We need a pick-and-place machine for surface-mount boards. It takes small parts from tape feeders and sets them on bare boards. Our buyers build complete assembly lines and put it between their printer and oven, so it has to drop into a line and run all day in an ordinary 20 to 30 °C hall. Think 300 a year, mid-priced: not the cheapest, but not a showpiece.

Boards run from 60 x 60 to 400 x 350 mm, 0.8 to 1.6 mm thick, and the width must change without tools. Parts run from 1005 chips (1.0 x 0.5 mm) to packages 25 mm square and 10 g. I want 8,000 chips an hour, placed within 0.12 mm. It must hold at least 90 of the feeders our buyers already own. These sit at 16 mm pitch, each on two 5 mm pins 24 mm apart, and offer the part 20 mm in front of the wall they hang on. A pulse of air moves the tape on. Board transport follows IPC-SMEMA-9851, at 940 to 965 mm over the floor.

Keep it inside 1.9 m wide, 1.75 m deep and 2.2 m high, and under 1,500 kg. Supply is 200 V three-phase, 4 kW at most, with air at 0.5 MPa. Hands must stay out while it runs, and opening a guard or hitting a stop must kill every drive. Fuses and amplifiers must be reachable with the machine standing in its line. We have our own welding, machining, gear cutting, sheet metal, coating and assembly. Good suppliers nearby do castings, forgings, extrusions, mouldings, heat treatment, grinding and circuit boards.

**Design reasoning**

**What the brief comes down to**

8,000 chips an hour is 0.45 s a chip. 90 feeders at 16 mm need 1,440 mm of frontage. The worst moves are full-speed traverses with the head at one end, and a 10 g package carried sideways. I plan on 10 m/s² and 1.5 m/s.

**Where things move**

1. **The board and feeders stand still and the head travels.** A shuttling bank of 50 feeders is 800 mm wide and sweeps 1,600 mm, so most of the 1.9 m is gone and loaded reels are accelerated at every pick. A moving board shakes parts that sit only in paste.

2. **Feeders stand in two rows, front and rear.** One row of 90 would need over 1,300 mm of X travel. Two rows of 50 get by with 815 mm, and 785 mm in Y. The pin walls stand at Y -440 and 305, with the conveyor between them.

3. **Eight nozzles stand at 16 mm, the feeders' own pitch, so eight chips can be picked at once.** With one nozzle, the 310 mm trip from front feeder to board takes 0.15 + 0.31/1.5 = 0.36 s each way, already over 0.45 s. With eight I estimate 0.3 s to pick, 0.55 s to the upward camera, 0.4 s to scan, 0.34 s to the board, 8 x 0.15 s to place and 0.36 s back. That is 3.15 s against 3.6 s allowed.

**Carrying the head**

4. **Bed.** Tube of 100 x 100 x 8 is welded under a 20 mm steel deck. A cast bed would need a large pattern and bought castings, while our own shop can weld this. Seats 2 mm deep are milled after stress relief, in one set-up, so that supports, conveyor and feeders share one plane.

5. **Beam.** It is a 6063 section, 120 high and 90 deep behind the rail seats. Its two 90 x 7 flanges alone give I = 2 x 630 x 56.5² = 4.0 million mm⁴. An 11 kg head at the middle of the 1,281 mm span then bends it 108 x 1281³/(48 x 69,000 x 4.0 million) = 0.017 mm. The same section in steel would weigh 2.9 times as much. Its closed cells call for extrusion.

6. **One Y screw, on the right.** Two screws would resist yaw better, but need a second motor, amplifier and synchronising. With the head at the far left, the estimated masses give 11 x 10 x 0.97 + 35 x 10 x 0.53 = 290 N m. Shared by two pairs of blocks 120 apart, that is 1.2 kN a block, light duty for size 25 guides. The right guide is the master, and the left saddle finds its own place.

7. **Drives.** Screws of 20 x 20 give 20/16,384 = 0.0012 mm a count.
   - Y: estimated 46 kg moving, plus about 26 kg for the inertia of screw, coupling and rotor, needs 720 N while it speeds up. The 750 W motor gives 679 N rated and three times that for short spells.
   - X: (11 + 18) x 10 = 290 N, against 368 N.
   - Z: even the whole head weighs only 108 N, against 226 N. A brake holds it without power.
   - Board width: the rear rail unit weighs under 10 kg, against 362 N.

**Eight spindles in 128 mm**

8. **Strokes.** Motors with 40 mm flanges can't stand at 16 mm pitch. Each hollow spline shaft therefore passes through a 12 mm air piston: 0.5 x π/4 x (12² - 5²) = 47 N down, against a return spring of about 10 N at the bottom. A separate light spring lands the part with 3.6 N, of which the vacuum takes 1.6 N, so air pressure never reaches the chip.

9. **Rotation.** One motor and a rack turn all eight sleeves by ±190°, since parts are placed one angle at a time. A spring shifts the two halves of the rack onto opposite flanks and takes up the backlash. The motor gives 0.42 N m at the sleeves, and I estimate the spindles' drag at about 0.1 N m.

10. **Nozzles.** Three sizes clip onto any holder. The 7 mm mouth holds 38.5 mm² x 0.085 MPa = 3.3 N, against 0.1 N for 10 g at 10 m/s². Because all spindles turn together, 25 mm packages need three pitches between them: 48 x sin 45° = 34 mm, while two pitches give 23 mm and they would touch.

**Holding the board**

11. **Conveyor.** Belts 2 mm wide carry the edges. The rear rail moves on two linked screws under motor power, so width needs no tools.

12. **Clamping.** A 32 mm cylinder gives 402 N. The table weighs about 20 kg, which leaves some 200 N to press the board up under fixed lips. Its top face therefore stays at one height whatever its thickness. Lips reach 3.3 mm over the edge, inside the standard's 5 mm.

**Making 300 a year**

- Frame tubes: sawn, drilled in jigs, welded.
- Y supports: flame-cut 60 mm plate. Rail seat, shoulder and threads are milled in one set-up.
- Beam, conveyor rails and feeder bars: extruded, then machined at seats and holes, and at the ends of the conveyor rails.
- Head blocks, saddles and screw housings: milled aluminium. The cylinder bores are hard anodised for the seals.
- Sleeves, pistons, guides, pulleys and pins: turned. Nozzles are also hardened, with ground seats.
- Covers: 1.5 mm sheet, laser cut and bent, because press tools would not pay at this volume.
- Feet: sand-cast iron.
- Bought: guides, ball screws, servos, valves, cameras, monitors and electrical units.

**Cables and air**

Two carriers, one beside the right support and one above the beam, take leads and hose to the head. Small boards near the valves switch them over a serial link, which keeps the moving bundle thin. Each feeder position has its own valve behind the pin wall.

**Building and servicing it**

1. Weld, relieve and mill the base. Align the Y supports on it, ream both for their dowels and lift them off. Fit the feet.
2. Build the conveyor and push-up, then the camera and feeder plates.
3. Set the Y supports on their dowels, then fit rails and saddles.
4. Build the beam with its screw on a bench, set it on the saddles, then thread the Y screw through it.
5. Build the spindles into their blocks, then fit the head.
6. Slide in the electrics on their floor plate, fit the door switches, and connect cables and air.
7. Fit canopy, covers, hoods and monitors, and connect their leads. Prove the stop circuit and calibrate.

Two hinged front doors open onto amplifiers and fuses. Rear panels give access to controller and transformer.

**Check against the brief**

- Size: met. 1,656 wide over the screw heads, 1,561 deep from shelf to rear stop button, 1,980 high, against 1,900, 1,750 and 2,200; the loose mains cord and the SMEMA plugs at the rear are not counted.
- Mass: met, 1,300 kg of the 1,500 allowed.
- Boards: met, except that those under 83 mm long tip while crossing to a like neighbour. That is a miss until the end pulleys are moved and the crossing is tried. The rail gap runs from 50.5 to 407.5 mm and the clamp takes 0.6 to 2 mm.
- Feeders: met, 100 positions where 90 are asked. Twelve near the ends can't be reached by every nozzle.
- Package size and 10 g: met on suction, if packages over 2 g are carried with their stroke already down and moved by Z alone. The two wide nozzles are fitted side by side, so 25 mm packages travel one at a time unless one nozzle is moved.
- 1005 chips, 8,000 an hour and 0.12 mm: to be tested. The rate needs chip nozzles in all eight holders; two come with wide ones and only two with the fine ones that 1005 chips need, so six more fine nozzles must ship loose with each machine; the parts list doesn't have them yet. Ten degrees lengthens 630 mm of Y screw by 0.07 mm, so the head's camera must read the board's marks.
- Transport height: met from 940 to 965 mm. The feet wind in by 36 mm: 30 to reach 940, and 6 for an uneven floor. Cast 15 mm higher, they would wind in by only 21 and miss all heights below 949 mm.
- Supply: met by sum. Motors of 1,450 W and about 530 W of other loads come to some 2.5 kW with losses, under the 4 kW. Air is regulated to 0.5 MPa.
- Stops: two contactors cut servos, belts and valves, and the air is dumped. To be proved on each machine. The front doors are screwed shut, but each also has a switch in the stop circuit, as an open door would otherwise leave every drive live.
- Hands out: missed where feeder positions are empty, because the feeders themselves close the bay under the hood. Blanks are needed, and taking off a feeder or blank must open the stop circuit; how the plates sense it has to be worked out. The hood ends 389 mm above the pin walls, and whether the buyers' feeders fill that height has to be measured. At the sides, boards pass through slots only 20 mm high, since openings of 85 mm would rely on the neighbouring machines. ISO 13857 then asks 120 mm to moving parts: the Y blocks keep √(100² + 85²) = 131 mm, the right-hand carrier √(111² + 49²) = 121 mm. The conveyor itself stays within reach; a belt pulls with 36 N at most, and the rails never close to under 50 mm.
- Service access: met through the front doors. The outermost amplifier stands up to 89 mm past the door's edge and is reached at a slant.
- All-day running at 20 to 30 °C: not shown. The heat in the base and the lives of guides, screws and piston seals have to be worked out.
- Cost: not costed.

Other weak spots:
- Within 150 mm of the front or left end, Y or X is held to 1 m/s to keep its screw from whipping. That adds about 0.03 s to each run to or from the front feeders, two in a cycle, which still fits the 3.6 s.
- A limit trip at 1.5 m/s at the rear leaves 27 mm to the buffers. Stopping there needs 42 m/s², about 3.0 kN against 2.0 kN peak, so the buffers take the rest: 81 - 55 = 26 J, which their maker has yet to confirm. X at the right end needs 1.2 kN against 1.1.
- On the side, the pendant would stand 48 mm out. A neighbour clear of it would be 66 mm from our pulleys' centres, too far for 60 mm boards, so it hangs on the front of the left pillar, and the shelf ends flush with the right side. The mains cord would bend about 70 mm out from the left side, so it leaves at the rear, where the SMEMA sockets are too. The keyboard's cord enters at the front, and the air hose rises inside the left leg. Only screw heads 2.75 mm high stand out from the sides. Even so, the pulleys of two like machines are 2 x (18 + 2.75) = 41.5 mm apart, and a 60 mm board tips after 30, so it would drop between them. Smaller end pulleys must stand within 15 - 2.75 = 12.25 mm of the sides, and the crossing then needs a trial.
- A neighbour that close would cover a side window to the air unit's shut-off and bowls, so the window opens at the front of the left leg.
- The X rails' counterbores are only 0.5 mm wider than the screw heads. I give 0.2 to the threads and 0.3 to the rail's holes, which the supplier must confirm.
- Mains leads run behind the right leg cover and both rear right covers, which have no earth wire of their own. Paint can insulate them from their screws, so each needs a stud and wire, as six other covers have.

The model that follows has no blanks yet, nothing that senses a feeder or blank, and no earth wires to those three covers. We can't release the machine until the feeder bays are made safe, the covers earthed and the end pulleys moved outward.

design.py (build123d, millimetres) builds the pieces and their assembly, and ends with product, the parts list, where each made piece names the folder of its shop programs. Its other words: bodies: what moves as one, the first standing still; joins: how the copies of a body hold; joints: a tree, each at 0 in the pose drawn; stops: copies that meet at the end of a range; loops: pins that close a linkage; couples: gears, screws, belts and cables; followers: pushed along until they touch; springs: their two ends; cables: drawn only; order: each copy with the way it comes from, and how far; show: about six seconds of the product at work; yearly: how many are made in a year; spec: the ratings, loads, sizes and flows of such a product; drives: what moves each axis; tools: tool points with their payload; tolerances: datums, sizes and fits that matter, by piece. Part 1 of 6:

FILE: design.py
import math
from functools import cache
from itertools import pairwise
from typing import NamedTuple

from build123d import *


# ---------------------------------------------------------------- sizes: cabinet
HALF_W, HALF_D = 825, 675
SKIN, SKIN_R, GAP = 1.5, 1.5, 3  # cover sheet, its inside radius, seam between covers
SKIRT, SEAM, DECK, ROOF = 135, 740, 750, 1620  # heights over the floor
BAY = 535  # half the opening between the pillars
PILLAR_W, PILLAR_STEP, PILLAR_SIDE, CROWN_R = HALF_W - BAY, 80, 125, 15
PILLAR_X, PANEL_Y = HALF_W - PILLAR_W / 2, HALF_D - PILLAR_STEP
FRAME_X, FRAME_Y, FRAME_TOP = HALF_W - SKIN, PANEL_Y - SKIN, ROOF - SKIN
PANEL_LOW, PANEL_TOP, PANEL_LIP, PANEL_END = 128, 664, 15, 570  # the panels run on behind the pillars
PANEL_SPLIT, FILLER_SPLIT, PANEL_SCREW_IN, PANEL_SCREW_Z = -42, 446, 29, (152, 648)
PANEL_END_SCREW, DOOR_SEAM, DOOR_HINGE_X, DOOR_HINGE = 557, 4, -531, (380, 4, 1)  # a hinge's length, knuckle and leaf
REAR_PANEL_X, REAR_PANEL_SCREWS = 267, 508
SILL_DEPTH, SILL_SCREWS, SILL_PITCH, SILL_SCREW_Z = 47, 6, 144, 717
SIDE_Y, SIDE_SEAM, SIDE_SCREW_Y = HALF_D - PILLAR_SIDE - 2, 680, (-450, 0, 450)
BOARD_DOOR = (-360, 190, 962, 982)  # y and z of the boards' slot in each side, 20 high to keep hands out
MOTOR_NOTCH = (1098, 1222)
STOP_AT, STOP_TRAVEL, NAMEPLATE_AT, NAMEPLATE = (-675, 1460), 4, (-677, 1560), (166, 37)
ISOLATOR_AT, ISOLATOR_WINDOW = (725, 839), (90, 98)
PORT_AT, PORT_WINDOW, PLUG_AT, GROMMET_HOLE = (624, 838), (45, 75), (777, 1490), 12
SHELF_AT, SHELF, SHELF_BRACKET = (662, 1310), (326, 170, 5), (80, 110, 20)
SHELF_BRACKET_X, PENDANT_AT = 688, (-680, 1130)
SHELF_BACKING = (PILLAR_W - 8, 120, 4)
TOWER_AT, TOWER_D, TOWER_POLE, TOWER_BODY, TOWER_LENS, TOWER_RING = (-563, -625), 36, 112, 59, 46, 7
MENU_MONITOR_AT, MENU_MONITOR = (637, -400), (350, 370, 315, 45)  # wide, deep, high, stand
VISION_MONITOR_AT, VISION_MONITOR = (24, -400), (252, 250, 222, 8)
MENU_GLASS, VISION_GLASS = ((280, 234), 4), ((190, 160), 22)  # the screen, and the flare of the bezel round it
MENU_FLAP, VISION_CLIP, PENDANT_SCREW = (284, 20), (10, 14), (7, 180)
FAN_Z, FAN, FAN_HOLES = 480, 120, 105
MAINS_AT, AIR_INLET_AT, CORD_AT = (-660, 300), (-625, 680), (690, 440)  # x and z at the rear, y and z in the left leg, x and z at the front
AIR_WINDOW, SMEMA_AT, SMEMA_HOLE, SMEMA_SCREWS = (-805, -705, 560, 728), (0, 420), 27.4, 28.6  # IPC-SMEMA-9851, 14-pin circular socket
MAINS_PLUG, MAINS_PLUG_AT = (58, 145), (-590, 730)  # IEC 60309, on the floor behind the machine

# ---------------------------------------------------------------- sizes: base and canopy
TUBE, TUBE_WALL, TUBE_R, DECK_T = 100, 8, 12, 20
BED_DEPTH, BED_MARGIN = 2, 5  # the seats in the deck, milled in one set-up once the base is welded and stress relieved
BED = DECK - BED_DEPTH
UPPER_RING, LOWER_RING = DECK - DECK_T - TUBE / 2, SKIRT + TUBE / 2
RING_X, RING_Y = FRAME_X - TUBE / 2, FRAME_Y - TUBE / 2
LEG_H, MIDDLE_LEG, CROSS_L = UPPER_RING - LOWER_RING - TUBE, (60, 5, 8), 2 * RING_Y - TUBE
FOOT_X, FOOT_Y, FOOT_D, FOOT_H, FOOT_SOCKET = (-730, 0, 730), 556, 135, 37, (16, 18)
STUD, STUD_L, STUD_THREAD, STUD_FLATS, FOOT_PLATE, FOOT_PLATE_T = 24, 120, 95, (21, (6, 22)), (80, 48), 15
DECK_WAYS, WAY_D, WAY_COLLAR = ((680, 220), (680, -450), (-605, 440), (-600, -450), (680, 430)), 76, 20  # all outside the nozzles' reach
BAR, BAR_WALL, BAR_R, POST_FOOT = 40, 5, 8, (90, 70, 8)
POST_X, POST_Y, BAR_Z = FRAME_X - BAR / 2, FRAME_Y - BAR / 2, FRAME_TOP - BAR / 2
INNER_X, INNER_L, TIE_Y = 560, 1304, 400
HANGER_Y, HANGER, HOOD_REST = -578, (6, 30, 304), (44, 22, 20)

# ---------------------------------------------------------------- sizes: hood, about its hinge
HINGE_Y, HINGE_Z, HINGE_X, HINGE_W, HINGE_LEAF, HINGE_HOLE = -422, ROOF + 5, 330, 44, 30, 19
HOOD_HALF, HOOD_T, HOOD_OPEN = BAY - GAP, 5, 70
HOOD_FRONT, HOOD_TOP, HOOD_KNEE, HOOD_TUCK, HOOD_LOW = -HALF_D - HINGE_Y, ROOF - HINGE_Z, -220, 55, -270
HOOD_ARM_X, HOOD_ARM_T, HOOD_ARM_W, HOOD_ROWS = 500, 10, 30, (-27, -170)
HANDLE_X, HANDLE_SPAN, HANDLE_D, HANDLE_H, HANDLE_R = 337, 107, 8, 30, 12
STRUT_X, STRUT_TOP, STRUT_FOOT, STRUT_TUBE = 519.5, (-60, -65), (HANGER_Y - HINGE_Y, -305), 150

# ---------------------------------------------------------------- sizes: gantry
HEAD_X, HEAD_Y, TIP = 175, 0, 1021
X_WORK, Y_WORK, Z_WORK, STROKE = (-480, 335), (-460, 325), (-30, 0), 20
OVERRUN, Z_OVERRUN, TRIP, Z_TRIP = 30, 3, 3, 1  # beyond the working range: to the buffers, and to the limit switches
X_TRAVEL, Y_TRAVEL, Z_TRAVEL = ((low - more, high + more) for (low, high), more in ((X_WORK, OVERRUN), (Y_WORK, OVERRUN), (Z_WORK, Z_OVERRUN)))
SUPPORT_X, SUPPORT_T, SUPPORT_H = (-701, 580), 60, 312  # the head clears both supports with an X buffer squeezed
SUPPORT_Y, SUPPORT_FOOT, ARCH, ARCH_H = (-530, 655), 540, (-360, 115), 244
SUPPORT_BOLTS, SUPPORT_DOWELS, SUPPORT_LIFTING = (-478, -400, 150, 315, 478), (-440, 400), ((-300, 60, 330), 275, 9)
SUPPORT_DOWEL, FLANK_DOWEL, BEAM_DOWEL, SADDLE_PIN = (10, 30), (8, 70), (8, 20), (6, 20)
Y_DATUM, X_DATUM, FLANK_SEAT = 4, 3, 1  # the shoulders that the rails are pushed against, and the milled seat of the Y screw's brackets
Y_BUFFER, X_BUFFER, Z_BUFFER = (25, 30, 6, 12), (20, 24, 5, 10), (16, 26, 5, 19)  # across, long, thread, and its stud's length or its screw's seat
Y_STOP, Y_STOP_X, Y_STOP_BOLTS, X_STOP, X_STOP_BOLTS = (38, 25, 60), -9, 22, (50, 16, 38), (22, 42)
STRIKER_X, STRIKER_RISE, STRIKER_H, Z_BUFFER_AT, Z_SLOT_W = (14, 74), 16, 20, 180, 18
SENSOR_HEAD, SENSOR_H, SENSOR_FOOT, Z_SENSOR_X, Y_FLAG = 13.5, 14, 8, 18, 70  # a switch senses through the top of its head
FLAG_T, FLAG_ENDS, FLAG_BEND, FLAG_STEP = 2, (-7, 65), 20, 12  # the Y flag steps out at 45 degrees, to pass in front of its switches
BEAM_AHEAD, BEAM_D, BEAM_H, BEAM_ENDS, CHANNEL_D, CHANNEL_H = 85, 90, 120, (-690, 610), 45, 66
SADDLE_T, SADDLE_HALF, Y_BLOCKS, X_BLOCKS, X_RAILS = 16, 115, (-60, 60), (-78, 45), (-45, 45)
Y_SCREW_X, Y_SHOULDER, Y_TAIL, X_SCREW_Y, X_SHOULDER, X_TAIL = 490, -436, 578, 10, -618, 365
Y_HOUSING_ROWS, Y_TAIL_ROWS, Y_TAIL_DOWELS, Y_BRACKET_DROPS = (33, 115), (46, 64), (28, 80), (130, 92)  # below the rail's seat
SADDLE_WING, BEAM_SCREWS, BEAM_SCREW_SPAN, BLOCK_DOWEL_SPAN, REAMER_WAY = 155, (4, 30, 97), 58, 22, 7
X_NUT_BLOCK, BEARING_BLOCK_H, BEARING_BLOCK_L, TAIL_T, MOTOR_PLATE_T = (-80, -40), 52, 26, 20, 12
CARRIER_W, CARRIER_H, CARRIER_LINK, CARRIER_BOW, CARRIER_OUT, CARRIER_TAIL = 56, 30, 42, 6, 76, 28  # six pins turn in the bow
CARRIER_AXIS, CARRIER_RISE = CARRIER_H / 2 + 1, CARRIER_LINK / math.tan(math.pi / 2 / CARRIER_BOW)
CARRIER_LOWER, CARRIER_UPPER, CARRIER_ON_HEAD = 5, {"Y": 7, "X": 9}, -58
TRAY, TRAY_T, BRACKET_T = (-440, 75), 4, 4
LEAD_CLIMB, LEAD_HELD_Y = 20, 20  # the leads to the lift arch over to it, with slack for its whole stroke


class Guide(NamedTuple):
    """A profile rail and its block, to the catalogue's sizes."""
    rail_w: float
    rail_h: float
    length: float
    pitch: float
    screw: float
    hole: float
    counterbore: float
    sunk: float
    block_w: float
    block_h: float
    block_l: float
    holes: tuple
    thread_l: float


Y_GUIDE = Guide(23, 22, 1120, 60, 6, 7, 11, 9, 48, 36, 84, (35, 35), 9)  # HGL25CA
X_GUIDE = Guide(15, 15, 1100, 60, 4, 4.5, 7.5, 5.3, 34, 28, 61, (26, 26), 6)  # HGH15CA
Z_GUIDE = Guide(15, 10, 155, 40, 3, 3.4, 6, 4.5, 32, 16, 42, (20, 25), 4.5)  # MGN15C
R_GUIDE = Guide(7, 4.8, 115, 15, 2, 2.4, 4.3, 2.3, 17, 8, 22.5, (8, 12), 2.7)  # MGN7C
Y_GUIDE_UNIT, X_GUIDE_UNIT, Z_GUIDE_UNIT = (f"{kind}, {guide.length} long" for kind, guide in (("linear guide HGL25CA", Y_GUIDE), ("linear guide HGH15CA", X_GUIDE), ("miniature guide MGN15C", Z_GUIDE)))


class Servo(NamedTuple):
    """An AC servo motor with its encoder; the flanges are the usual ones of 40, 60 and 80."""
    flange: float
    length: float
    pilot: float
    circle: float
    screw: float
    plate: float
    shaft: float
    reach: float


Y_SERVO, X_SERVO = Servo(80, 140, 70, 90, 6, 8, 19, 35), Servo(60, 112, 50, 70, 5, 7, 14, 30)
Z_SERVO, R_SERVO, W_SERVO = (Servo(40, length, 30, 46, 4, 5, 8, 25) for length in (120, 85, 85))


class BallScrew(NamedTuple):
    """A ball screw's nut, its fixed end and its coupling."""
    d: float
    nut_d: float
    nut_l: float
    flange: tuple
    circle: float
    screw: float
    bearing: tuple
    lock_l: float
    end_d: float
    end_l: float
    coupling: tuple
    clamp: tuple
    retainer: tuple
    lock_flats: float
    shoulder: float


LARGE = BallScrew(20, 39, 45, (62, 41, 10), 50, 5, (15, 32, 9), 14, 12, 20, (39, 40), (14.5, 4, 12), (50, 27, 6, 41, 4), 22, 3)
SMALL = BallScrew(12, 24, 22, (40, 30, 8), 32, 4, (8, 22, 7), 8, 6, 12, (19, 26), (6.8, 2, 6), (38, 19, 5, 30, 3), 13, 2)
XY_LEAD, Z_LEAD, W_LEAD = 20, 8, 5
Y_SEAT = BED + SUPPORT_H
SADDLE_Z = Y_SEAT + Y_GUIDE.block_h
BEAM_Z, BEAM_Y = SADDLE_Z + SADDLE_T + BEAM_H / 2, HEAD_Y + BEAM_AHEAD
BEAM_MID = BEAM_Y + BEAM_D / 2

# ---------------------------------------------------------------- sizes: head, from the nozzle tips
NOZZLES, PITCH, HEAD_HALF, HEAD_FRONT, HEAD_BOLT_X = 8, 16, 76, -22, 70
CARRIAGE_T, CARRIAGE_LEFT, CARRIAGE_Z, SLIDE_T, SLIDE_TOP = 15, -150, (85, 345), 12, 252
CARRIAGE_Y = BEAM_AHEAD - X_GUIDE.block_h - CARRIAGE_T
SLIDE_Y = CARRIAGE_Y - Z_GUIDE.block_h - SLIDE_T
Z_RAILS, Z_BLOCKS, Z_SCREW_Y, Z_SHOULDER, Z_SCREW_L, Z_NUT, Z_HALF = (-50, 50), (160, 230), -4, 274, 83, (222, 247), 28
BEARING_Z, BEARING_FRONT, CYLINDER_Z, MANIFOLD_TOP, STOP_PLATE_T = (45, 66), -30, (101, 150), 185, 10
SLEEVE_Z, SLEEVE_BEARING, SPLINE_NUT, TEETH_W = (42, 84), (10, 15, 4), (10, 14), 10
ROD_D, ROD_Z, ROD_BORE, SEAT_CLIP_Z = 5, (31, 176), 2, 107
BORE, PISTON_Z, CEILING, BUSH_D, GALLERY_Y, GALLERY_D, FEED_X = 12, (121, 131), 135, 7.5, -14, 6.8, -48
VALVE_PORTS, VALVE_SCREWS, EJECTOR_PORTS, EJECTOR_SCREWS = (142, 133), (112, 124), (160, 174), (167, 181)  # supply, outlet
PISTON_GROOVE, VACUUM_SEAL, VENT, DOWEL, RACK_STOP = (10.25, (6.3, 7.7)), (9, 2), (3, 1), (5, 12), (4, 20)
LOWER_BUMPER, UPPER_BUMPER, SPRING_WASHER, GUIDE_FLOAT = (10.4, 14, 1.5), (8, 10, 1), (5.3, 10, 1), 0.1
NOZZLE_L, HOLDER_D, HOLDER_TOP, SPIGOT = 20, 9, SLEEVE_Z[0] - 3, (4, 7)
COLLAR_ROOT = 0.5
NOTCH_Z, NOTCH_DEPTH, LEAF_W, LEAF_T, LEAF_PRESS = 15, 0.8, 4, 0.3, 0.3
LIFT_SPRING, TIP_SPRING, RACK_SPRING = (10, 0.7, 14, 61), (6.9, 0.5, 10, 29), (4.5, 0.7, 12, 22)  # outside, wire, active coils, free length
MODULE, SLEEVE_TEETH, PINION_TEETH, BACKLASH = 0.5, 28, 19, 0.04
R_MOTOR_X, R_BRACKET_Z, R_RAIL_Y, R_BLOCKS, RACK_ENDS, RACK_T = -98, (111, 121), -20, (-18, 18), (-128, 84), 5
RACK_BACK, RACK_PAD, RACK_STOP_Y, TAKE_UP_T, TAKE_UP_PAD = -10, (36, -21), -24, 4, 16
TAKE_UP_SCREWS, TAKE_UP_SLOT, SPRING_POCKET, RACK_SPRING_Y, R_HOME = ((-108, -42, 66), -5.5), (4, 3.05), (18, 8, 2.4), -12, (30, 61)
HOME_BOSS_W, HOME_BOSS_H, HOME_BOSS_R = 12, SENSOR_H - SENSOR_FOOT, 9  # the seat of R's home switch, on the bearing block
RACK_Y = -MODULE * SLEEVE_TEETH / 2
R_RANGE, RACK_RATE = 190, -RACK_Y * math.pi / 180  # degrees each way, and mm a degree
RACK_TRAVEL = R_RANGE * RACK_RATE
R_MOTOR_Y = RACK_Y + MODULE * PINION_TEETH / 2
CAMERA_X, CAMERA, CAMERA_Z = -135, (29, 45), 95
IO_BOARD, IO_CORNER, IO_HOLES, IO_T, IO_SPACER = (110, 80), 2, (102, 72), 1.6, 8
IO_SOCKETS = {"outputs 1": (-31, -33), "outputs 2": (0, -33), "outputs 3": (31, -33), "pressures": (-30, 33), "switches": (-2, 33), "link": (18, 33), "power": (35, 33)}

# ---------------------------------------------------------------- sizes: conveyor and feeder plates
BOARD_Z, FIXED_RAIL_Y, BOARD_W, BOARD_RANGE = 970, -330, 250.5, (50.5, 407.5)
RAIL_HALF, RAIL_T, RAIL_Z, LEDGE, LIP, FLARE = 822, 12, (-45, 4), 2.2, (530, 15.3, 2), (15, 3)  # IPC-SMEMA-9851: lead-in of 3, and at most 5 of the board's edge
PULLEY_X, PULLEY_R, BELT_T, BELT_W, RAIL_BOLT_Z, BELT_MOTOR = 807, 12, 1, 2, -35, (28, 70, 12, 22)  # the pulleys stand under 19 from the cabinet's side
BELT_SHAFT, IDLER_BEARING, IDLER_HUB = 6, (5, 13, 4), (17, 6)
BELT_LOOP_Y, BELT_LOOP_Z = (30, -120), DECK + 130  # the rear belt motor's lead lies in a loop, which rolls on the deck as the width is set
STAND_X, STAND_T, STAND_W, STAND_FOOT, STAND_H, STAND_EAR, REAR_STAND_Y = 430, 25, 60, 112, 202, 20, 147
W_SHAFT_Z, W_SCREW_Z, W_SHAFT_D, W_SHAFT_IN, W_BUSH, W_HOME_Z = 825, 885, 20, 15, (32, 42), 917
COLLAR, COLLAR_CLAMP = (36, 12), (14, 5, 12)  # a clamp screw's offset, thread and length
LINK_Y, LINK_W, LINK_D, W_MOTOR_Y = 184, 10, 31.83, 239  # 20 teeth of 5 pitch
TABLE, TABLE_Y, TABLE_Z, TABLE_LIFT, TABLE_POSTS, TABLE_POST = (536, 432, 10), -126, 880, 30, (320, 260), (16, 165)
MAGNET, TOOLING_HOLE, PIN_SPAN, PIN_SLIDE, PIN_SHANK = (20, 15), (3, 5), 320, (12, 14, 43), (2, 6)  # a board's tooling holes: across, and from its edges
PIN_PLAY = 0.1
TABLE_SLOT_W, TABLE_SLOT_L, TENON, T_NUT, TABLE_BUSH_D, TABLE_HOLDS = 10, 430, (9.8, 3), (12, 16, 4), 48, 480
BLADE_TOP, BLADE_FOOT, BLADE_ARM, BLADE_T, BLADE_GAP, BLADE_SPAN, BLADE_BUSH = 500, 458, 20, 1, 0.1, 442, (12, 6)
LIFTER, PIN_H, STOPPER_X, STOPPER_LIFT, STOPPER_BLOCK = (45, 60, 34, 68), 53.5, (-560, -262, 300), 20, 26
STOPPER_D, STOPPER_SCREWS, STOPPER_ENDS, STOPPER_NOTCH, BOARD_SENSOR_X = 8, (-20, -8.5), (-26, 30), (15, 21), 23
FEEDER_X, FEEDER_L, FEEDERS, PICK_IN = (-20, -50), 880, 50, 20  # a feeder offers its part so far from the pin wall
FEEDER_Y = (Y_WORK[0] + PICK_IN, Y_WORK[1] - PICK_IN)
FEEDER_CHEEK, FEEDER_BASE, AIR_BAR, PIN_WALL = (28, 24), (105, 25), (40, 60), (35, 165)
AIR_BAR_L, AIR_BAR_BORE, AIR_BAR_PITCH, PORT_Y, PIN_ROWS = 870, 10.2, 146, -14, (115, 139)
AIR_BORE_Y, BANK, BANK_Z, BANK_SCREWS, STEM_D, STEM_IN = -29, (398, 28), (25, 78), ((-176, 0, 176), 70), 4, 6
STEM_PLAY = 0.4  # of a valve bank's stem in the air bar, which its O-ring takes up
LINE_CAMERA_AT, CAMERA_STAND = (-20, 168), (200, 50, 210, 4)

# ---------------------------------------------------------------- sizes: electrics
FLOOR_Z, FLOOR, UPRIGHT = SKIRT + TUBE, (1500, 980, 5), (1200, 44, 328, 4)
RACK_AT, RACK_BOX, TRANSFORMER_AT, TRANSFORMER = (-400, 250), (430, 300, 270), (400, 250), (300, 180, 260)
UNIT_Z = 190
UNITS = {  # on the upright: what it is, places along x, width, depth, height, grams
    "Large amplifier": ("AC servo amplifier 200 V, 5 A, 15 A peak, with dynamic brake and limit inputs", (500, 410), 70, 170, 170, 1700),
    "Small amplifier": ("AC servo amplifier 200 V, 1.1 A, 3.3 A peak, with brake output", (330, 270, 210), 45, 140, 170, 900),
    "Braking resistor": ("braking resistor 40 ohm 200 W with thermal cut-out", (570,), 40, 25, 190, 600),
    "Valve supply": ("power supply 200 V to 24 V 12 A", (110,), 65, 130, 190, 1600),
    "Logic supply": ("power supply 200 V to 5 V 20 A and 12 V 4 A", (25,), 65, 130, 190, 1400),
    "Contactor": ("contactor 4-pole 25 A, 24 V coil, with mirror contacts", (-90, -160), 55, 95, 85, 450),
    "Safety relay": ("safety relay 24 V, two channels, manual reset", (-230,), 45, 110, 100, 250),
    "Breaker": ("transformer circuit breaker 3-pole, set from 6 to 13 A, with undervoltage release and mains filter", (-460,), 75, 80, 130, 1100),
    "Branch breaker": ("circuit breaker 2-pole 6 A", (-35,), 36, 70, 90, 240),
    "Fuse block": ("fuse terminal block 24 V, eight fuses of 1 to 4 A, with RS-485 terminals", (-274,), 36, 70, 160, 220),
    "Terminal block": ("terminal block 32 A, L1 L2 L3 and earth stud", (-550,), 60, 45, 70, 200),
}

# ---------------------------------------------------------------- sizes: fasteners
# Every screw on the gantry, the head and the conveyor goes in with threadlocker.
CAP, BUTTON, GRUB = "ISO4762", "ISO7380", "ISO4026"
THREAD_PITCH = {2: 0.4, 2.5: 0.45, 3: 0.5, 4: 0.7, 5: 0.8, 6: 1, 8: 1.25, 10: 1.5, 12: 1.75, 24: 3}
CLEARANCE = {2: 2.4, 2.5: 2.9, 3: 3.4, 4: 4.5, 5: 5.5, 6: 6.6, 8: 9, 10: 11, 12: 13.5}
COUNTERBORE = {2: 4.3, 3: 6.5, 4: 8, 5: 10, 6: 11, 8: 15}
CAP_HEAD = {2: (3.8, 1.5), 2.5: (4.5, 2), 3: (5.5, 2.5), 4: (7, 3), 5: (8.5, 4), 6: (10, 5), 8: (13, 6), 12: (18, 10)}  # head, key
BUTTON_HEAD = {3: (5.7, 2), 4: (7.6, 2.5), 5: (9.5, 3), 6: (10.5, 4)}
LEAD_IN, PLAY = 0.5, 0.04  # a pilot's or running shaft's clearance comes off the shaft
SMALL_NIP, JOURNAL_NIP, BUSH_NIP = 0.015, 0.01, 0.03  # press fits: an N7 seat, an m5 journal, a ball bush
WELD_STUD = (5, 10, 6.5, 0.8)  # ISO 13918 PT: thread, length, and its flange
BOND = 0.02  # the play of a seat that is filled with retaining compound
DOWEL_ZONE = 0.02  # the position of the bearing block's dowel holes
RAIL_ZONE = 0.2  # the position of the beam's threads under the X rails


# ================================================================ features
ADD, CUT = Mode.ADD, Mode.SUBTRACT
FACING = {"+X": Rot(0, 90, 0), "-X": Rot(0, -90, 0), "+Y": Rot(-90, 0, 0), "-Y": Rot(90, 0, 0), "+Z": Rot(0, 0, 0), "-Z": Rot(180, 0, 0)}
HERE, HALF_TURN = Location(), Rot(0, 0, 180)


def pair(span, middle=0):
    return (middle - span / 2, middle + span / 2)


def row(count, pitch, middle=0):
    return [middle + (k - (count - 1) / 2) * pitch for k in range(count)]


def spots(face, level, us=(0,), vs=(0,)):
    """A grid of places on a face, each with its z pointing out of it; us and vs are the other two coordinates, in the order x, y, z."""
    k = "XYZ".index(face[1])
    return [Pos(*[u, v][:k], level, *[u, v][k:]) * FACING[face] for u in us for v in vs]


def circle_of(face, level, d, angles=(45, 135, 225, 315)):
    return [spots(face, level, [d / 2 * math.cos(math.radians(a))], [d / 2 * math.sin(math.radians(a))])[0] for a in angles]


def on(frames, places):
    """The places as seen from outside each of the frames."""
    return [frame * place for frame in (frames if isinstance(frames, list) else [frames]) for place in places]


def both(places):
    """At the front, and turned round at the rear."""
    return on([HERE, HALF_TURN], places)


def outline(*corners):
    """A closed section through corners (u, v), or (u, v, radius) where they are rounded."""
    with BuildSketch() as section:
        Polygon(*[c[:2] for c in corners], align=None)
        for u, v, radius in (c for c in corners if len(c) == 3):
            fillet(section.vertices().sort_by_distance((u, v, 0))[0], radius)
    return section.sketch


def rounded(us, vs, radius):
    return outline(*[(us[i], vs[j], radius) for i, j in ((0, 0), (1, 0), (1, 1), (0, 1))])


def folded(outside, thickness, radius):
    """The section of a bent sheet whose outside runs through these points, turning one way."""
    points = [Vector(p) for p in outside]
    ways = [(b - a).normalized() for a, b in pairwise(points)]
    turn = math.copysign(1, ways[0].cross(ways[1]).Z)
    inward = [Vector(-w.Y, w.X) * turn for w in ways]
    inside = [p + (a + b) * thickness / (1 + a.dot(b)) for p, a, b in zip(points, inward[:1] + inward, inward + inward[-1:])]
    sides = [[(p.X, p.Y, r)[:3 if 0 < k < len(side) - 1 else 2] for k, p in enumerate(side)] for side, r in ((points, radius + thickness), (inside[::-1], radius))]
    return outline(*sides[0], *sides[1])


def prism(section, axis, span, mode=ADD):
    """Extrudes a section along an axis over a span."""
    low, high = sorted(span)
    plane = {"X": Plane.YZ.offset(low), "Y": Plane.XZ.offset(-high), "Z": Plane.XY.offset(low)}[axis]
    extrude(plane * section, amount=high - low, dir=plane.z_dir, mode=mode)


def block(xs, ys, zs, mode=ADD):
    with Locations((sum(xs) / 2, sum(ys) / 2, sum(zs) / 2)):
        Box(*[abs(b - a) for a, b in (xs, ys, zs)], mode=mode)


def turned(*corners, mode=ADD):
    """Revolves a half section of (diameter, z) about the z axis."""
    revolve(Plane.XZ * outline(*[(d / 2, *rest) for d, *rest in corners]), Axis.Z, mode=mode)


def rod(d, zs, mode=ADD):
    with Locations((0, 0, sum(zs) / 2)):
        Cylinder(d / 2, abs(zs[1] - zs[0]), mode=mode)


def bosses(places, d, height):
    with Locations(*places):
        Cylinder(d / 2, height, align=(Align.CENTER, Align.CENTER, Align.MIN))


def bores(places, d, depth):
    with Locations(*places):
        Cylinder(d / 2, depth, align=(Align.CENTER, Align.CENTER, Align.MAX), mode=CUT)


def seats(places, d, depth, lead=LEAD_IN):
    """Bores that take a bearing, bush, pilot or dowel, with their lead-in."""
    bores(places, d, depth)
    with Locations(*places):
        Cone(d / 2, d / 2 + lead, lead, align=(Align.CENTER, Align.CENTER, Align.MAX), mode=CUT)


def hexagon(across, zs, mode=ADD):
    with BuildSketch() as section:
        RegularPolygon(across / 2, 6, major_radius=False)
    prism(section.sketch, "Z", zs, mode)


def notched(across, inner):
    """A square whose corners are stepped in."""
    a, b = across / 2, inner / 2
    return outline(*[(u * c - v * s, u * s + v * c, 1) for c, s in ((1, 0), (0, 1), (-1, 0), (0, -1)) for u, v in ((a, b), (b, b), (b, a))])


def box_tube(side, wall, radius, axis, span):
    prism(rounded(pair(side), pair(side), radius), axis, span)
    prism(rounded(pair(side - 2 * wall), pair(side - 2 * wall), radius - wall), axis, span, CUT)


def involute_wheel(teeth):
    """The outline of a spur wheel of 20 degrees, with a tooth on +x."""
    pitch_r, pressure = MODULE * teeth / 2, math.radians(20)
    base_r, tip_r, root_r = pitch_r * math.cos(pressure), pitch_r + MODULE, pitch_r - 1.25 * MODULE

    def flank(r, tooth, side):
        roll = math.acos(min(base_r / r, 1))
        half = (math.pi * MODULE / 2 - BACKLASH) / (2 * pitch_r) + math.tan(pressure) - pressure - math.tan(roll) + roll
        angle = 2 * math.pi * tooth / teeth + side * half
        return (r * math.cos(angle), r * math.sin(angle))

    with BuildSketch() as section:
        with BuildLine():
            for k in range(teeth):
                Line(flank(root_r, k, -1), flank(base_r, k, -1))
                ThreePointArc(*[flank(r, k, -1) for r in (base_r, pitch_r, tip_r)])
                RadiusArc(flank(tip_r, k, -1), flank(tip_r, k, 1), -tip_r)
                ThreePointArc(*[flank(r, k, 1) for r in (tip_r, pitch_r, base_r)])
                Line(flank(base_r, k, 1), flank(root_r, k, 1))
                RadiusArc(flank(root_r, k, 1), flank(root_r, k + 1, -1), -root_r)
        make_face()
    return section.sketch


# ================================================================ the parts list and its screwed joints
class Screws(NamedTuple):
    standard: str
    d: float
    length: float
    through: tuple
    into: tuple
    sunk: float


PIECES, AT, BODY, SCREWS, PINS = {}, {}, {}, {}, {}


def listed(name, body, places, entry):
    """Enters a piece with the place of each copy; body is one name for all copies, or a list that they share out evenly."""
    bodies = [body] if isinstance(body, str) else body
    PIECES[name], AT[name] = entry, places
    BODY[name] = [bodies[k * len(bodies) // len(places)] for k in range(len(places))]


def made(name, body, places, material, finish, **more):
    listed(name, body, places, {"folder": name.lower().replace(" ", "_").replace("-", "_"), "material": material, "finish": finish, **more})


def bought(name, body, places, what, finish=None, grams=None, **more):
    listed(name, body, places, {"bought": what, **{k: v for k, v in (("finish", finish), ("grams", grams)) if v}, **more})


def screws(name, body, places, standard, d, length, through=(), into=(), sunk=0):
    """Screws that pass through some pieces and into another; their heads lie sunk under the places given."""
    SCREWS[name] = Screws(standard, d, length, *[(n,) if isinstance(n, str) else tuple(n) for n in (through, into)], sunk)
    bought(name, body, [p * Pos(0, 0, -sunk) for p in places], f"{standard} M{d:g}x{length:g}", "steel" if standard == BUTTON else "blackened steel")


def threads(places, d, depth, male=False, pitch=None):
    """The threads of a part, from each place inward."""
    return [{"male": male, "d": d, "pitch": pitch or THREAD_PITCH[d], "from": list(p.position), "to": list((p * Pos(0, 0, -depth)).position)} for p in places]


def clamping(name, body, places, what, finish, grams, clamp, zs):
    """A bought hub with a screw across each of its slits."""
    bought(name, body, places, what, finish, grams, threads=threads(clamp_holes(clamp, zs, -0.5), clamp[1], clamp[2]))
    screws(f"{name} screw", body, on(places, clamp_holes(clamp, zs)), CAP, *clamp[1:])


def screw_holes(piece, name, spare=0):
    """Drills, counterbores and taps a piece for every screw that names it; spare widens its clearance holes."""
    solid, tools = piece.part, {}
    box = solid.bounding_box()
    for group, screw in SCREWS.items():
        if name not in screw.through + screw.into:
            continue
        for spot in (copy.inverse() * head for copy in AT[name] for head in AT[group]):
            ends = [spot.position, (spot * Pos(0, 0, -screw.length)).position]
            if not all(min(a, b) < high and max(a, b) > low for a, b, low, high in zip(*ends, box.min, box.max)):
                continue
            key = tuple(round(v, 2) for end in ends for v in end)
            if name in screw.into:
                depth = screw.length + 2 * THREAD_PITCH[screw.d]
                beyond = depth + 3 * THREAD_PITCH[screw.d] + 0.3 * screw.d + 1
                blind = solid.is_inside((spot * Pos(0, 0, -beyond)).position)
                tools[key] = [(spot, screw.d, depth if blind else beyond)]
            else:
                tools[key] = [(spot, CLEARANCE[screw.d] + spare, screw.length)]
                if screw.sunk and name == screw.through[0]:
                    tools[key].append((spot * Pos(0, 0, screw.sunk), COUNTERBORE[screw.d], screw.sunk))
    cuts = [cut for tool in tools.values() for cut in tool]
    for size in sorted({cut[1:] for cut in cuts}):
        bores([cut[0] for cut in cuts if cut[1:] == size], *size)


def dowels(name, body, places, size, seated):
    """Pins that stand so deep under the places given."""
    PINS[name] = (places, *size, seated)
    bought(name, body, on(places, [Pos(0, 0, -seated)]), "ISO2338 {}x{}".format(*size))


def pin_holes(piece, name, pins, under, depth=None, beyond=0):
    """Reams a piece for those of these pins that meet it, under their places or over them; beyond: where the piece begins."""
    places, d, length, seated = PINS[pins]
    box, found = piece.part.bounding_box(), {}
    for spot in (copy.inverse() * place * (HERE if under else FACING["-Z"]) * Pos(0, 0, -beyond) for copy in AT[name] for place in places):
        if all(low < v < high for v, low, high in zip((spot * Pos(0, 0, -1)).position, box.min, box.max)):
            found[tuple(round(v, 2) for v in spot.position)] = spot
    seats(list(found.values()), d, depth or (seated if under else length - seated) - beyond + 2, 0.3)


def rail_holes(guide):
    return spots("+Z", guide.rail_h, row(int(guide.length // guide.pitch) + 1, guide.pitch))


def block_holes(guide, level=None):
    return spots("+Z", level or guide.block_h, pair(guide.holes[0]), pair(guide.holes[1]))


def flange_holes(servo):
    return circle_of("-Z", -servo.plate, servo.circle, (45, 225) if servo.flange == 40 else (45, 135, 225, 315))


def nut_holes(screw):
    return circle_of("+Z", screw.flange[2], screw.circle, (30, 150, 210, 330))


def clamp_holes(clamp, zs, level=None):
    """The screws across the slit of a hub, at their heads."""
    return spots("+X", level or 0.8 * clamp[1], [clamp[0]], zs)


def hubs(screw):
    return pair(0.6 * screw.coupling[1])


def chain_angles(start, count):
    """The turn at each pin of a cable carrier whose bow begins so many links from its fixed end."""
    return [180 / CARRIER_BOW * min(max(min(k + 1 - start, start + CARRIER_BOW - k), 0), 1) for k in range(count)]


def screw_end(screw):
    """How far the driven end of a ball screw reaches from its shoulder."""
    return 2 * screw.bearing[2] + screw.lock_l + screw.end_l


def motor_face(screw, servo):
    return screw_end(screw) + 2 + servo.reach


STEEL, SHEET, TURNING, ALLOY, PROFILE = "mild steel S235", "steel DC01", "free-cutting steel 11SMnPb30", "aluminium 6061-T6", "aluminium 6063-T6"
WHITE, DARK, BLACK, GREY, BEIGE = "#e8e8e2 paint", "#26262a paint", "#1b1b1f paint", "#747c7c paint", "#dedbc8 plastic"

# ---- base: a welded frame of tube under a steel deck, on six levelling feet
made("Lower long rail", "frame", both([Pos(0, -RING_Y, LOWER_RING)]), STEEL, DARK)
made("Upper long rail", "frame", both([Pos(0, -RING_Y, UPPER_RING)]), STEEL, DARK)
made("Lower cross rail", "frame", [Pos(-RING_X, 0, LOWER_RING) * HALF_TURN, Pos(0, 0, LOWER_RING), Pos(RING_X, 0, LOWER_RING)], STEEL, DARK)
made("Upper cross rail", "frame", [Pos(-RING_X, 0, UPPER_RING) * HALF_TURN, Pos(0, 0, UPPER_RING), Pos(RING_X, 0, UPPER_RING)], STEEL, DARK)
made("Corner leg", "frame", spots("+Z", FLOOR_Z, pair(2 * RING_X), pair(2 * RING_Y)), STEEL, DARK)
made("Middle leg", "frame", spots("+Z", FLOOR_Z, [0], pair(2 * RING_Y)), STEEL, DARK)
made("Deck", "frame", [Pos(0, 0, DECK)], STEEL, DARK)
bought("Deck bush", "frame", [Pos(x, y, DECK) for x, y in DECK_WAYS], "rubber cable bush for a 76 hole, with a raised collar", "black rubber", 40, material="rubber")
FEET = spots("+Z", 0, FOOT_X, pair(2 * FOOT_Y))
made("Foot plate", "frame", on(FEET, [Pos(0, 0, SKIRT - FOOT_PLATE_T)]), STEEL, DARK, threads=threads(spots("+Z", FOOT_PLATE_T), STUD, FOOT_PLATE_T))
made("Foot", "frame", FEET, "cast iron", "#34322e paint")
made("Foot stud", "frame", on(FEET, [Pos(0, 0, FOOT_H)]), TURNING, "blackened steel", threads=threads(spots("+Z", STUD_L), STUD, STUD_THREAD, True))
bought("Foot nut", "frame", on(FEET, [Pos(0, 0, SKIRT - FOOT_PLATE_T - 21.5)]), "ISO4032 M24", "blackened steel")

# ---- Y axis: two bridges over the conveyor, one screw on the right
SUPPORTS = [Pos(x, 0, BED) for x in SUPPORT_X]
made("Y support", "frame", SUPPORTS, STEEL, DARK)
screws("Support bolt", "frame", on(SUPPORTS, spots("-Z", BED_DEPTH - DECK_T, [0], SUPPORT_BOLTS)), CAP, 12, 45, "Deck", "Y support")
dowels("Support dowel", "frame", on(SUPPORTS, spots("+Z", 0, [0], SUPPORT_DOWELS)), SUPPORT_DOWEL, 15)
Y_MIDDLE = sum(Y_TRAVEL) / 2 + BEAM_MID - HEAD_Y
Y_RAILS = [Pos(x, Y_MIDDLE, Y_SEAT) * Rot(0, 0, 90) for x in SUPPORT_X]
bought("Y rail", "frame", Y_RAILS, Y_GUIDE_UNIT, "steel", 3600)
screws("Y rail screw", "frame", on(Y_RAILS, rail_holes(Y_GUIDE)), CAP, 6, 25, into="Y support", sunk=Y_GUIDE.sunk)
bought("Y block", "beam", [Pos(x, BEAM_MID + y, Y_SEAT) * Rot(0, 0, 90) for x in SUPPORT_X for y in Y_BLOCKS], Y_GUIDE_UNIT, "steel", 420,
       threads=threads(block_holes(Y_GUIDE), 6, Y_GUIDE.thread_l))
Y_STOP_SPAN, Y_BUFFER_Z = Y_TRAVEL[1] - Y_TRAVEL[0] + 2 * (SADDLE_HALF + Y_BUFFER[1]), Y_GUIDE.block_h + 10
Y_STOPS, Y_BUFFER_SEAT = [Pos(x + Y_STOP_X, y, Y_SEAT) * turn for x in SUPPORT_X for y, turn in zip(pair(Y_STOP_SPAN, Y_MIDDLE), (HERE, HALF_TURN))], spots("+Y", 0, [0], [Y_BUFFER_Z])
made("Y stop block", "frame", Y_STOPS, STEEL, "blackened steel", threads=threads(Y_BUFFER_SEAT, Y_BUFFER[2], Y_BUFFER[3] + 2))
screws("Y stop bolt", "frame", on(Y_STOPS, spots("+Z", Y_STOP[2], pair(Y_STOP_BOLTS), [-Y_STOP[1] / 2])), CAP, 8, 75, "Y stop block", "Y support")
bought("Y buffer", "frame", on(Y_STOPS, Y_BUFFER_SEAT), "urethane buffer 25 x 30, stud M6", "black plastic", 25, threads=threads([HERE], *Y_BUFFER[2:], True))
SADDLES = [Pos(SUPPORT_X[0], BEAM_MID, SADDLE_Z), Pos(SUPPORT_X[1], BEAM_MID, SADDLE_Z) * HALF_TURN]
made("Saddle", "beam", SADDLES, ALLOY, BLACK)
screws("Saddle screw", "beam", on(AT["Y block"], block_holes(Y_GUIDE, Y_GUIDE.block_h + SADDLE_T)), CAP, 6, 16, "Saddle", sunk=7)
screws("Beam screw", "beam", on(SADDLES, spots("-Z", 0, row(*BEAM_SCREWS), pair(BEAM_SCREW_SPAN))), CAP, 8, 25, "Saddle", "Beam")
dowels("Beam dowel", "beam", on(SADDLES, [Pos(x, y, SADDLE_T) for x, y in zip(pair(2 * BEAM_SCREWS[1], BEAM_SCREWS[2]), pair(BEAM_SCREW_SPAN))]), BEAM_DOWEL, 10)
# The right guide is the master: its blocks are pushed against these pins, and the left saddle finds its own place.
dowels("Saddle pin", "beam", on(SADDLES[1], spots("-Z", 0, [-(Y_GUIDE.block_w + SADDLE_PIN[0]) / 2], Y_BLOCKS)), SADDLE_PIN, 10)
Y_AXIS = Pos(Y_SCREW_X, Y_SHOULDER, BEAM_Z) * FACING["+Y"]
Y_FLANGE = Y_SHOULDER - motor_face(LARGE, Y_SERVO)
made("Y housing", "frame", [Pos(Y_SCREW_X, Y_SHOULDER, BEAM_Z)], ALLOY, BLACK)
made("Y tail plate", "frame", [Pos(Y_SCREW_X, Y_TAIL - 5, BEAM_Z)], ALLOY, BLACK)
RIGHT_FLANK = SUPPORT_X[1] + SUPPORT_T / 2
screws("Y housing screw", "frame", spots("+X", RIGHT_FLANK, (Y_FLANGE + 18, Y_SHOULDER - 18), [Y_SEAT - z for z in Y_HOUSING_ROWS]), CAP, 12, 80, "Y support", "Y housing")
screws("Y tail screw", "frame", spots("+X", RIGHT_FLANK, [Y_TAIL + 5], [Y_SEAT - z for z in Y_TAIL_ROWS]), CAP, 8, 75, "Y support", "Y tail plate")
FLANK_PINS = [(y, sum(Y_HOUSING_ROWS) / 2) for y in (Y_FLANGE + 18, Y_SHOULDER - 18)] + [(Y_TAIL + 5, z) for z in Y_TAIL_DOWELS]
dowels("Flank dowel", "frame", [Pos(RIGHT_FLANK, y, Y_SEAT - z) * FACING["+X"] for y, z in FLANK_PINS], FLANK_DOWEL, FLANK_DOWEL[1])

# ---- X axis: the screw lies in the beam's channel, between two rails
BEAM = Pos(0, BEAM_Y, BEAM_Z)
made("Beam", "beam", [BEAM], PROFILE, BLACK)
X_MIDDLE = sum(X_TRAVEL) / 2 + sum(X_BLOCKS) / 2
bought("X rail", "beam", on(BEAM, spots("-Y", 0, [X_MIDDLE], X_RAILS)), X_GUIDE_UNIT, "steel", 1600)
screws("X rail screw", "beam", on(AT["X rail"], rail_holes(X_GUIDE)), CAP, 4, 20, into="Beam", sunk=X_GUIDE.sunk)
bought("X block", "head", on(BEAM, spots("-Y", 0, [HEAD_X + x for x in X_BLOCKS], X_RAILS)), X_GUIDE_UNIT, "steel", 180,
       threads=threads(block_holes(X_GUIDE), 4, X_GUIDE.thread_l))
X_BUFFER_Y, X_BUFFER_Z = X_STOP[1] / 2, STRIKER_RISE + STRIKER_H / 2
X_STOPS = [BEAM * Pos(x + edge + way * X_BUFFER[1], X_BUFFER_Y, BEAM_H / 2) * turn for x, edge, way, turn in zip(X_TRAVEL, STRIKER_X, (-1, 1), (HALF_TURN, HERE))]
X_BUFFER_SEAT = spots("-X", 0, [0], [X_BUFFER_Z])
made("X stop block", "beam", X_STOPS, ALLOY, BLACK, threads=threads(X_BUFFER_SEAT, X_BUFFER[2], X_BUFFER[3] + 1))
screws("X stop bolt", "beam", on(X_STOPS, spots("+Z", X_STOP[2], X_STOP_BOLTS)), CAP, 6, 50, "X stop block", "Beam")
bought("X buffer", "beam", on(X_STOPS, X_BUFFER_SEAT), "urethane buffer 20 x 24, stud M5", "black plastic", 13, threads=threads([HERE], *X_BUFFER[2:], True))
X_AXIS = BEAM * Pos(X_SHOULDER, X_SCREW_Y, 0) * FACING["+X"]
made("X bearing block", "beam", [BEAM * Pos(X_SHOULDER, X_SCREW_Y, 0)], ALLOY, BLACK)
made("X tail block", "beam", [BEAM * Pos(X_TAIL - 5, X_SCREW_Y, 0)], ALLOY, BLACK)
screws("X block bolt", "beam", on(BEAM, spots("-Y", X_SCREW_Y - BEARING_BLOCK_H / 2, (X_SHOULDER - 20, X_SHOULDER - 7, X_TAIL + 5), pair(43))), CAP, 5, 70,
       ("X bearing block", "X tail block"), "Beam")
BLOCK_DOWELS = (X_SHOULDER - BEARING_BLOCK_L / 2, X_TAIL + 5), pair(BLOCK_DOWEL_SPAN)
dowels("X block dowel", "beam", on(BEAM, spots("-Y", CHANNEL_D, *BLOCK_DOWELS)), DOWEL, 6)
made("X motor plate", "beam", [BEAM * Pos(BEAM_ENDS[0], X_SCREW_Y, 0)], ALLOY, BLACK)
screws("Motor plate screw", "beam", on(BEAM, spots("-X", BEAM_ENDS[0] - MOTOR_PLATE_T, (13, 78), pair(100))), CAP, 6, 25, "X motor plate", "Beam")

# ---- head: carriage, Z slide, and the spindle blocks on it
HEAD = Pos(HEAD_X, HEAD_Y, TIP)

CARRIAGE_BACK, X_LINE = CARRIAGE_Y + CARRIAGE_T, BEAM_Z - TIP
made("Carriage", "head", [HEAD * Pos(0, CARRIAGE_Y, X_LINE)], ALLOY, BLACK)
screws("Carriage screw", "head", on(AT["X block"], block_holes(X_GUIDE, X_GUIDE.block_h + CARRIAGE_T)), CAP, 4, 14, "Carriage", sunk=6)
STRIKER_D = BEAM_AHEAD - CARRIAGE_BACK + X_STOP[1] + 1
made("X striker", "head", [HEAD * Pos(sum(STRIKER_X) / 2, CARRIAGE_BACK, X_LINE + BEAM_H / 2 + X_BUFFER_Z)], ALLOY, BLACK)  # trips the limit switches, then meets the buffers
screws("Striker screw", "head", on(AT["X striker"], spots("+Y", STRIKER_D, pair(38))), CAP, 6, 50, "X striker", "Carriage", 7)
made("X nut block", "head", [BEAM * Pos(HEAD_X + X_NUT_BLOCK[1], X_SCREW_Y, 0)], ALLOY, BLACK)
screws("Nut block screw", "head", on(HEAD, spots("-Y", CARRIAGE_Y, pair(24, sum(X_NUT_BLOCK) / 2), pair(38, X_LINE))), CAP, 5, 20, "Carriage", "X nut block", 6)
Z_MIDDLE = (sum(Z_BLOCKS) + sum(Z_TRAVEL)) / 2
bought("Z rail", "head", on(on(HEAD, spots("-Y", CARRIAGE_Y, Z_RAILS, [Z_MIDDLE])), [Rot(0, 0, 90)]), Z_GUIDE_UNIT, "steel", 165)
screws("Z rail screw", "head", on(AT["Z rail"], rail_holes(Z_GUIDE)), CAP, 3, 12, into="Carriage", sunk=Z_GUIDE.sunk)
bought("Z block", "lift", on(on(HEAD, spots("-Y", CARRIAGE_Y, Z_RAILS, Z_BLOCKS)), [Rot(0, 0, 90)]), Z_GUIDE_UNIT, "steel", 59,
       threads=threads(block_holes(Z_GUIDE), 3, Z_GUIDE.thread_l))
Z_BUFFERS = on(HEAD, spots("-Y", CARRIAGE_Y, [0], [Z_BUFFER_AT]))  # it stands in a slot of the slide
bought("Z buffer", "head", Z_BUFFERS, "urethane buffer 16 x 26 with steel sleeve", "black plastic", 7)
screws("Z buffer screw", "head", on(Z_BUFFERS, [Pos(0, 0, Z_BUFFER[3])]), CAP, Z_BUFFER[2], 30, into="Carriage")
made("Z slide", "lift", [HEAD * Pos(0, SLIDE_Y, BEARING_Z[0])], ALLOY, BLACK)
screws("Slide screw", "lift", on(AT["Z block"], block_holes(Z_GUIDE, Z_GUIDE.block_h + SLIDE_T)), CAP, 3, 12, "Z slide", sunk=3.5)
Z_AXIS = HEAD * Pos(0, Z_SCREW_Y, Z_SHOULDER) * FACING["-Z"]
made("Z housing", "head", [HEAD * Pos(0, Z_SCREW_Y, Z_SHOULDER)], ALLOY, BLACK)
screws("Z housing screw", "head", on(HEAD, spots("+Y", CARRIAGE_BACK, pair(36), (Z_SHOULDER + 12, Z_SHOULDER + 46))), CAP, 5, 25, "Carriage", "Z housing")
made("Z nut block", "lift", [HEAD * Pos(0, Z_SCREW_Y, Z_NUT[1])], ALLOY, BLACK)
screws("Z nut block screw", "lift", on(HEAD, spots("-Y", HEAD_FRONT, pair(44), pair(13, sum(Z_NUT) / 2))), CAP, 4, 45, "Z nut block", "Z slide")

# ---- the three ball screws, with bearings, couplings and motors
for axis, frame, carrier, screw, servo, nut_at, grams, housing, motor_seat, nut_seat, motor in (
        ("Y", Y_AXIS, ("frame", "beam"), LARGE, Y_SERVO, BEAM_Y + BEAM_D - Y_SHOULDER, (2550, 520, 2300, 600), "Y housing", "Y housing", "Beam", "750 W 2.4 N m"),
        ("X", X_AXIS, ("beam", "head"), LARGE, X_SERVO, HEAD_X + X_NUT_BLOCK[1] - X_SHOULDER, (2470, 520, 1100, 300), "X bearing block", "X motor plate", "X nut block", "400 W 1.3 N m"),
        ("Z", Z_AXIS, ("head", "lift"), SMALL, Z_SERVO, Z_SHOULDER - Z_NUT[1], (85, 110, 600, 120), "Z housing", "Z housing", "Z nut block", "100 W 0.32 N m with 24 V brake")):
    (fixed, moving), spin, (bore, _, width) = carrier, f"{axis} screw", screw.bearing
    unit, bearing = f"ground ball screw {screw.d} x {XY_LEAD if screw is LARGE else Z_LEAD}, {axis} axis", f"angular contact bearing {'7002' if screw is LARGE else '708'}"
    motor = f"AC servo motor 200 V {motor}, 16384 counts a turn"
    nut = frame * Pos(0, 0, nut_at) * {"Y": HERE, "X": Rot(0, 0, 90), "Z": FACING["-Z"]}[axis]
    flange = frame * Pos(0, 0, -motor_face(screw, servo)) * (HALF_TURN if axis == "Z" else HERE)
    rings = on(frame, [Pos(0, 0, -width), Pos(0, 0, -2 * width)])
    bought(f"{axis} ball screw", spin, [frame], unit, "steel", grams[0], threads=threads(spots("-Z", -2 * width - screw.lock_l), bore, screw.lock_l, True, 1))
    bought(f"{axis} ball nut", moving, [nut], unit, "steel", grams[1])
    screws(f"{axis} nut screw", moving, on(nut, nut_holes(screw)), CAP, screw.screw, 20 if screw is LARGE else 16, into=nut_seat)
    bought(f"{axis} thrust outer ring", fixed, rings, bearing, "steel", 20 if screw is LARGE else 8)
    bought(f"{axis} thrust inner ring", spin, rings, bearing, "steel", 10 if screw is LARGE else 4)
    bought(f"{axis} lock nut", spin, [frame * Pos(0, 0, -2 * width) * FACING["-Z"]], f"self-locking hexagon bearing nut M{bore} x 1", "blackened steel", 20 if screw is LARGE else 4,
           threads=threads(spots("-Z", 0), bore, screw.lock_l - 2, pitch=1))
    screws(f"{axis} retainer screw", fixed, on(frame, circle_of("+Z", screw.retainer[2], screw.retainer[3])), CAP, screw.retainer[4], 14 if screw is LARGE else 12,
           "Retainer" if screw is LARGE else "Z retainer", housing)
    clamping(f"{axis} coupling", spin, [frame * Pos(0, 0, -screw_end(screw) - 1) * Rot(0, 0, 90 if axis == "Z" else -90)],
             f"clamping disc coupling {screw.end_d} to {servo.shaft}", "aluminium", 105 if screw is LARGE else 14, screw.clamp, hubs(screw))
    bought(f"{axis} motor", fixed, [flange], motor, "#202026 paint", grams[2])
    bought(f"{axis} rotor", spin, [flange], motor, "steel", grams[3])
    screws(f"{axis} motor screw", fixed, on(flange, flange_holes(servo)), CAP, servo.screw, {6: 20, 5: 16, 4: 14}[servo.screw], into=motor_seat)
made("Retainer", ["frame", "beam"], [Y_AXIS, X_AXIS], TURNING, "blackened steel")
made("Z retainer", "head", [Z_AXIS], TURNING, "blackened steel")
TAILS = [Y_AXIS * Pos(0, 0, Y_TAIL - Y_SHOULDER), X_AXIS * Pos(0, 0, X_TAIL - X_SHOULDER)]
bought("Tail outer ring", ["frame", "beam"], TAILS, "BEARING 6002")  # it floats in an H7 seat, so that the screw can grow
bought("Tail inner ring", ["Y screw", "X screw"], TAILS, "BEARING 6002")
bought("Tail circlip", ["Y screw", "X screw"], on(TAILS, [Pos(0, 0, LARGE.bearing[2])]), "circlip DIN 471 15", "blackened steel", 0.7, flexible=True)

# ---- eight nozzle units: a ball spline in a toothed sleeve, under a ring piston
# The lift spring pushes the piston home with 5.4 N; the tip spring gives 3.6 N, of which 2 N land a part while the vacuum is on.
# The valves' throttles set the stroke's speed; a package of over 2 g is carried with its stroke down, on Z alone. Plugs, fittings and nozzle holders go in with thread sealant.
NOZZLE_X, EIGHT = row(NOZZLES, PITCH), range(1, NOZZLES + 1)
SPINDLES = on(HEAD, spots("+Z", 0, NOZZLE_X))
SLEEVES, RODS, PISTONS = ([f"{part} {k}" for k in EIGHT] for part in ("sleeve", "rod", "piston"))


def spindles(*heights):
    return on(SPINDLES, [Pos(0, 0, z) for z in heights])


def meshing(x, teeth):
    """The turn at which a wheel at x meshes with the rack, which has a gap at its own origin; the wheel's teeth bear on the gaps' right flanks."""
    return Rot(0, 0, -90 - math.degrees(2 * (x - BACKLASH) / (MODULE * teeth)))


made("Bearing block", "lift", [HEAD * Pos(0, 0, BEARING_Z[0])], ALLOY, BLACK)
made("Cylinder block", "lift", [HEAD * Pos(0, 0, CYLINDER_Z[0])], ALLOY, "black anodised aluminium")
made("Stop plate", "lift", [HEAD * Pos(0, 0, CYLINDER_Z[0] - STOP_PLATE_T)], "acetal (POM)", "black plastic")  # also guides the lift springs
bought("Lower bumper", "lift", spindles(CYLINDER_Z[0] - LOWER_BUMPER[2]), "urethane bumper ring 10.4 x 14 x 1.5", "black rubber", 0.1, material="TPU")
bought("Upper bumper", "lift", spindles(PISTON_Z[1]), "urethane bumper ring 8 x 10 x 1", "black rubber", 0.03, material="TPU")
made("Manifold", "lift", [HEAD * Pos(0, 0, CYLINDER_Z[1])], ALLOY, BLACK)
screws("Bearing block screw", "lift", on(HEAD, spots("-Y", BEARING_FRONT, pair(2 * HEAD_BOLT_X), pair(10, sum(BEARING_Z) / 2))), CAP, 4, 55, "Bearing block", "Z slide")
screws("Cylinder block screw", "lift", on(HEAD, spots("-Y", HEAD_FRONT, pair(2 * HEAD_BOLT_X), pair(18, CYLINDER_Z[0] + 18))), CAP, 4, 45, "Cylinder block", "Z slide")
screws("Stop plate screw", "lift", on(AT["Stop plate"], spots("-Z", 0, pair(6 * PITCH), (GALLERY_Y, 10))), CAP, 3, 16, "Stop plate", "Cylinder block")
screws("Manifold screw", "lift", on(HEAD, spots("+Z", MANIFOLD_TOP, pair(2 * HEAD_BOLT_X), [6])), CAP, 4, 45, "Manifold", "Cylinder block")
DOWELS = spots("+Y", SLIDE_Y, pair(4 * PITCH), (sum(BEARING_Z) / 2, CYLINDER_Z[0] + 18))
bought("Head dowel", "lift", on(on(HEAD, DOWELS), [Pos(0, 0, -4)]), "ISO2338 5x12")
SLEEVE_RINGS = spindles(BEARING_Z[0], BEARING_Z[1] - SLEEVE_BEARING[2])
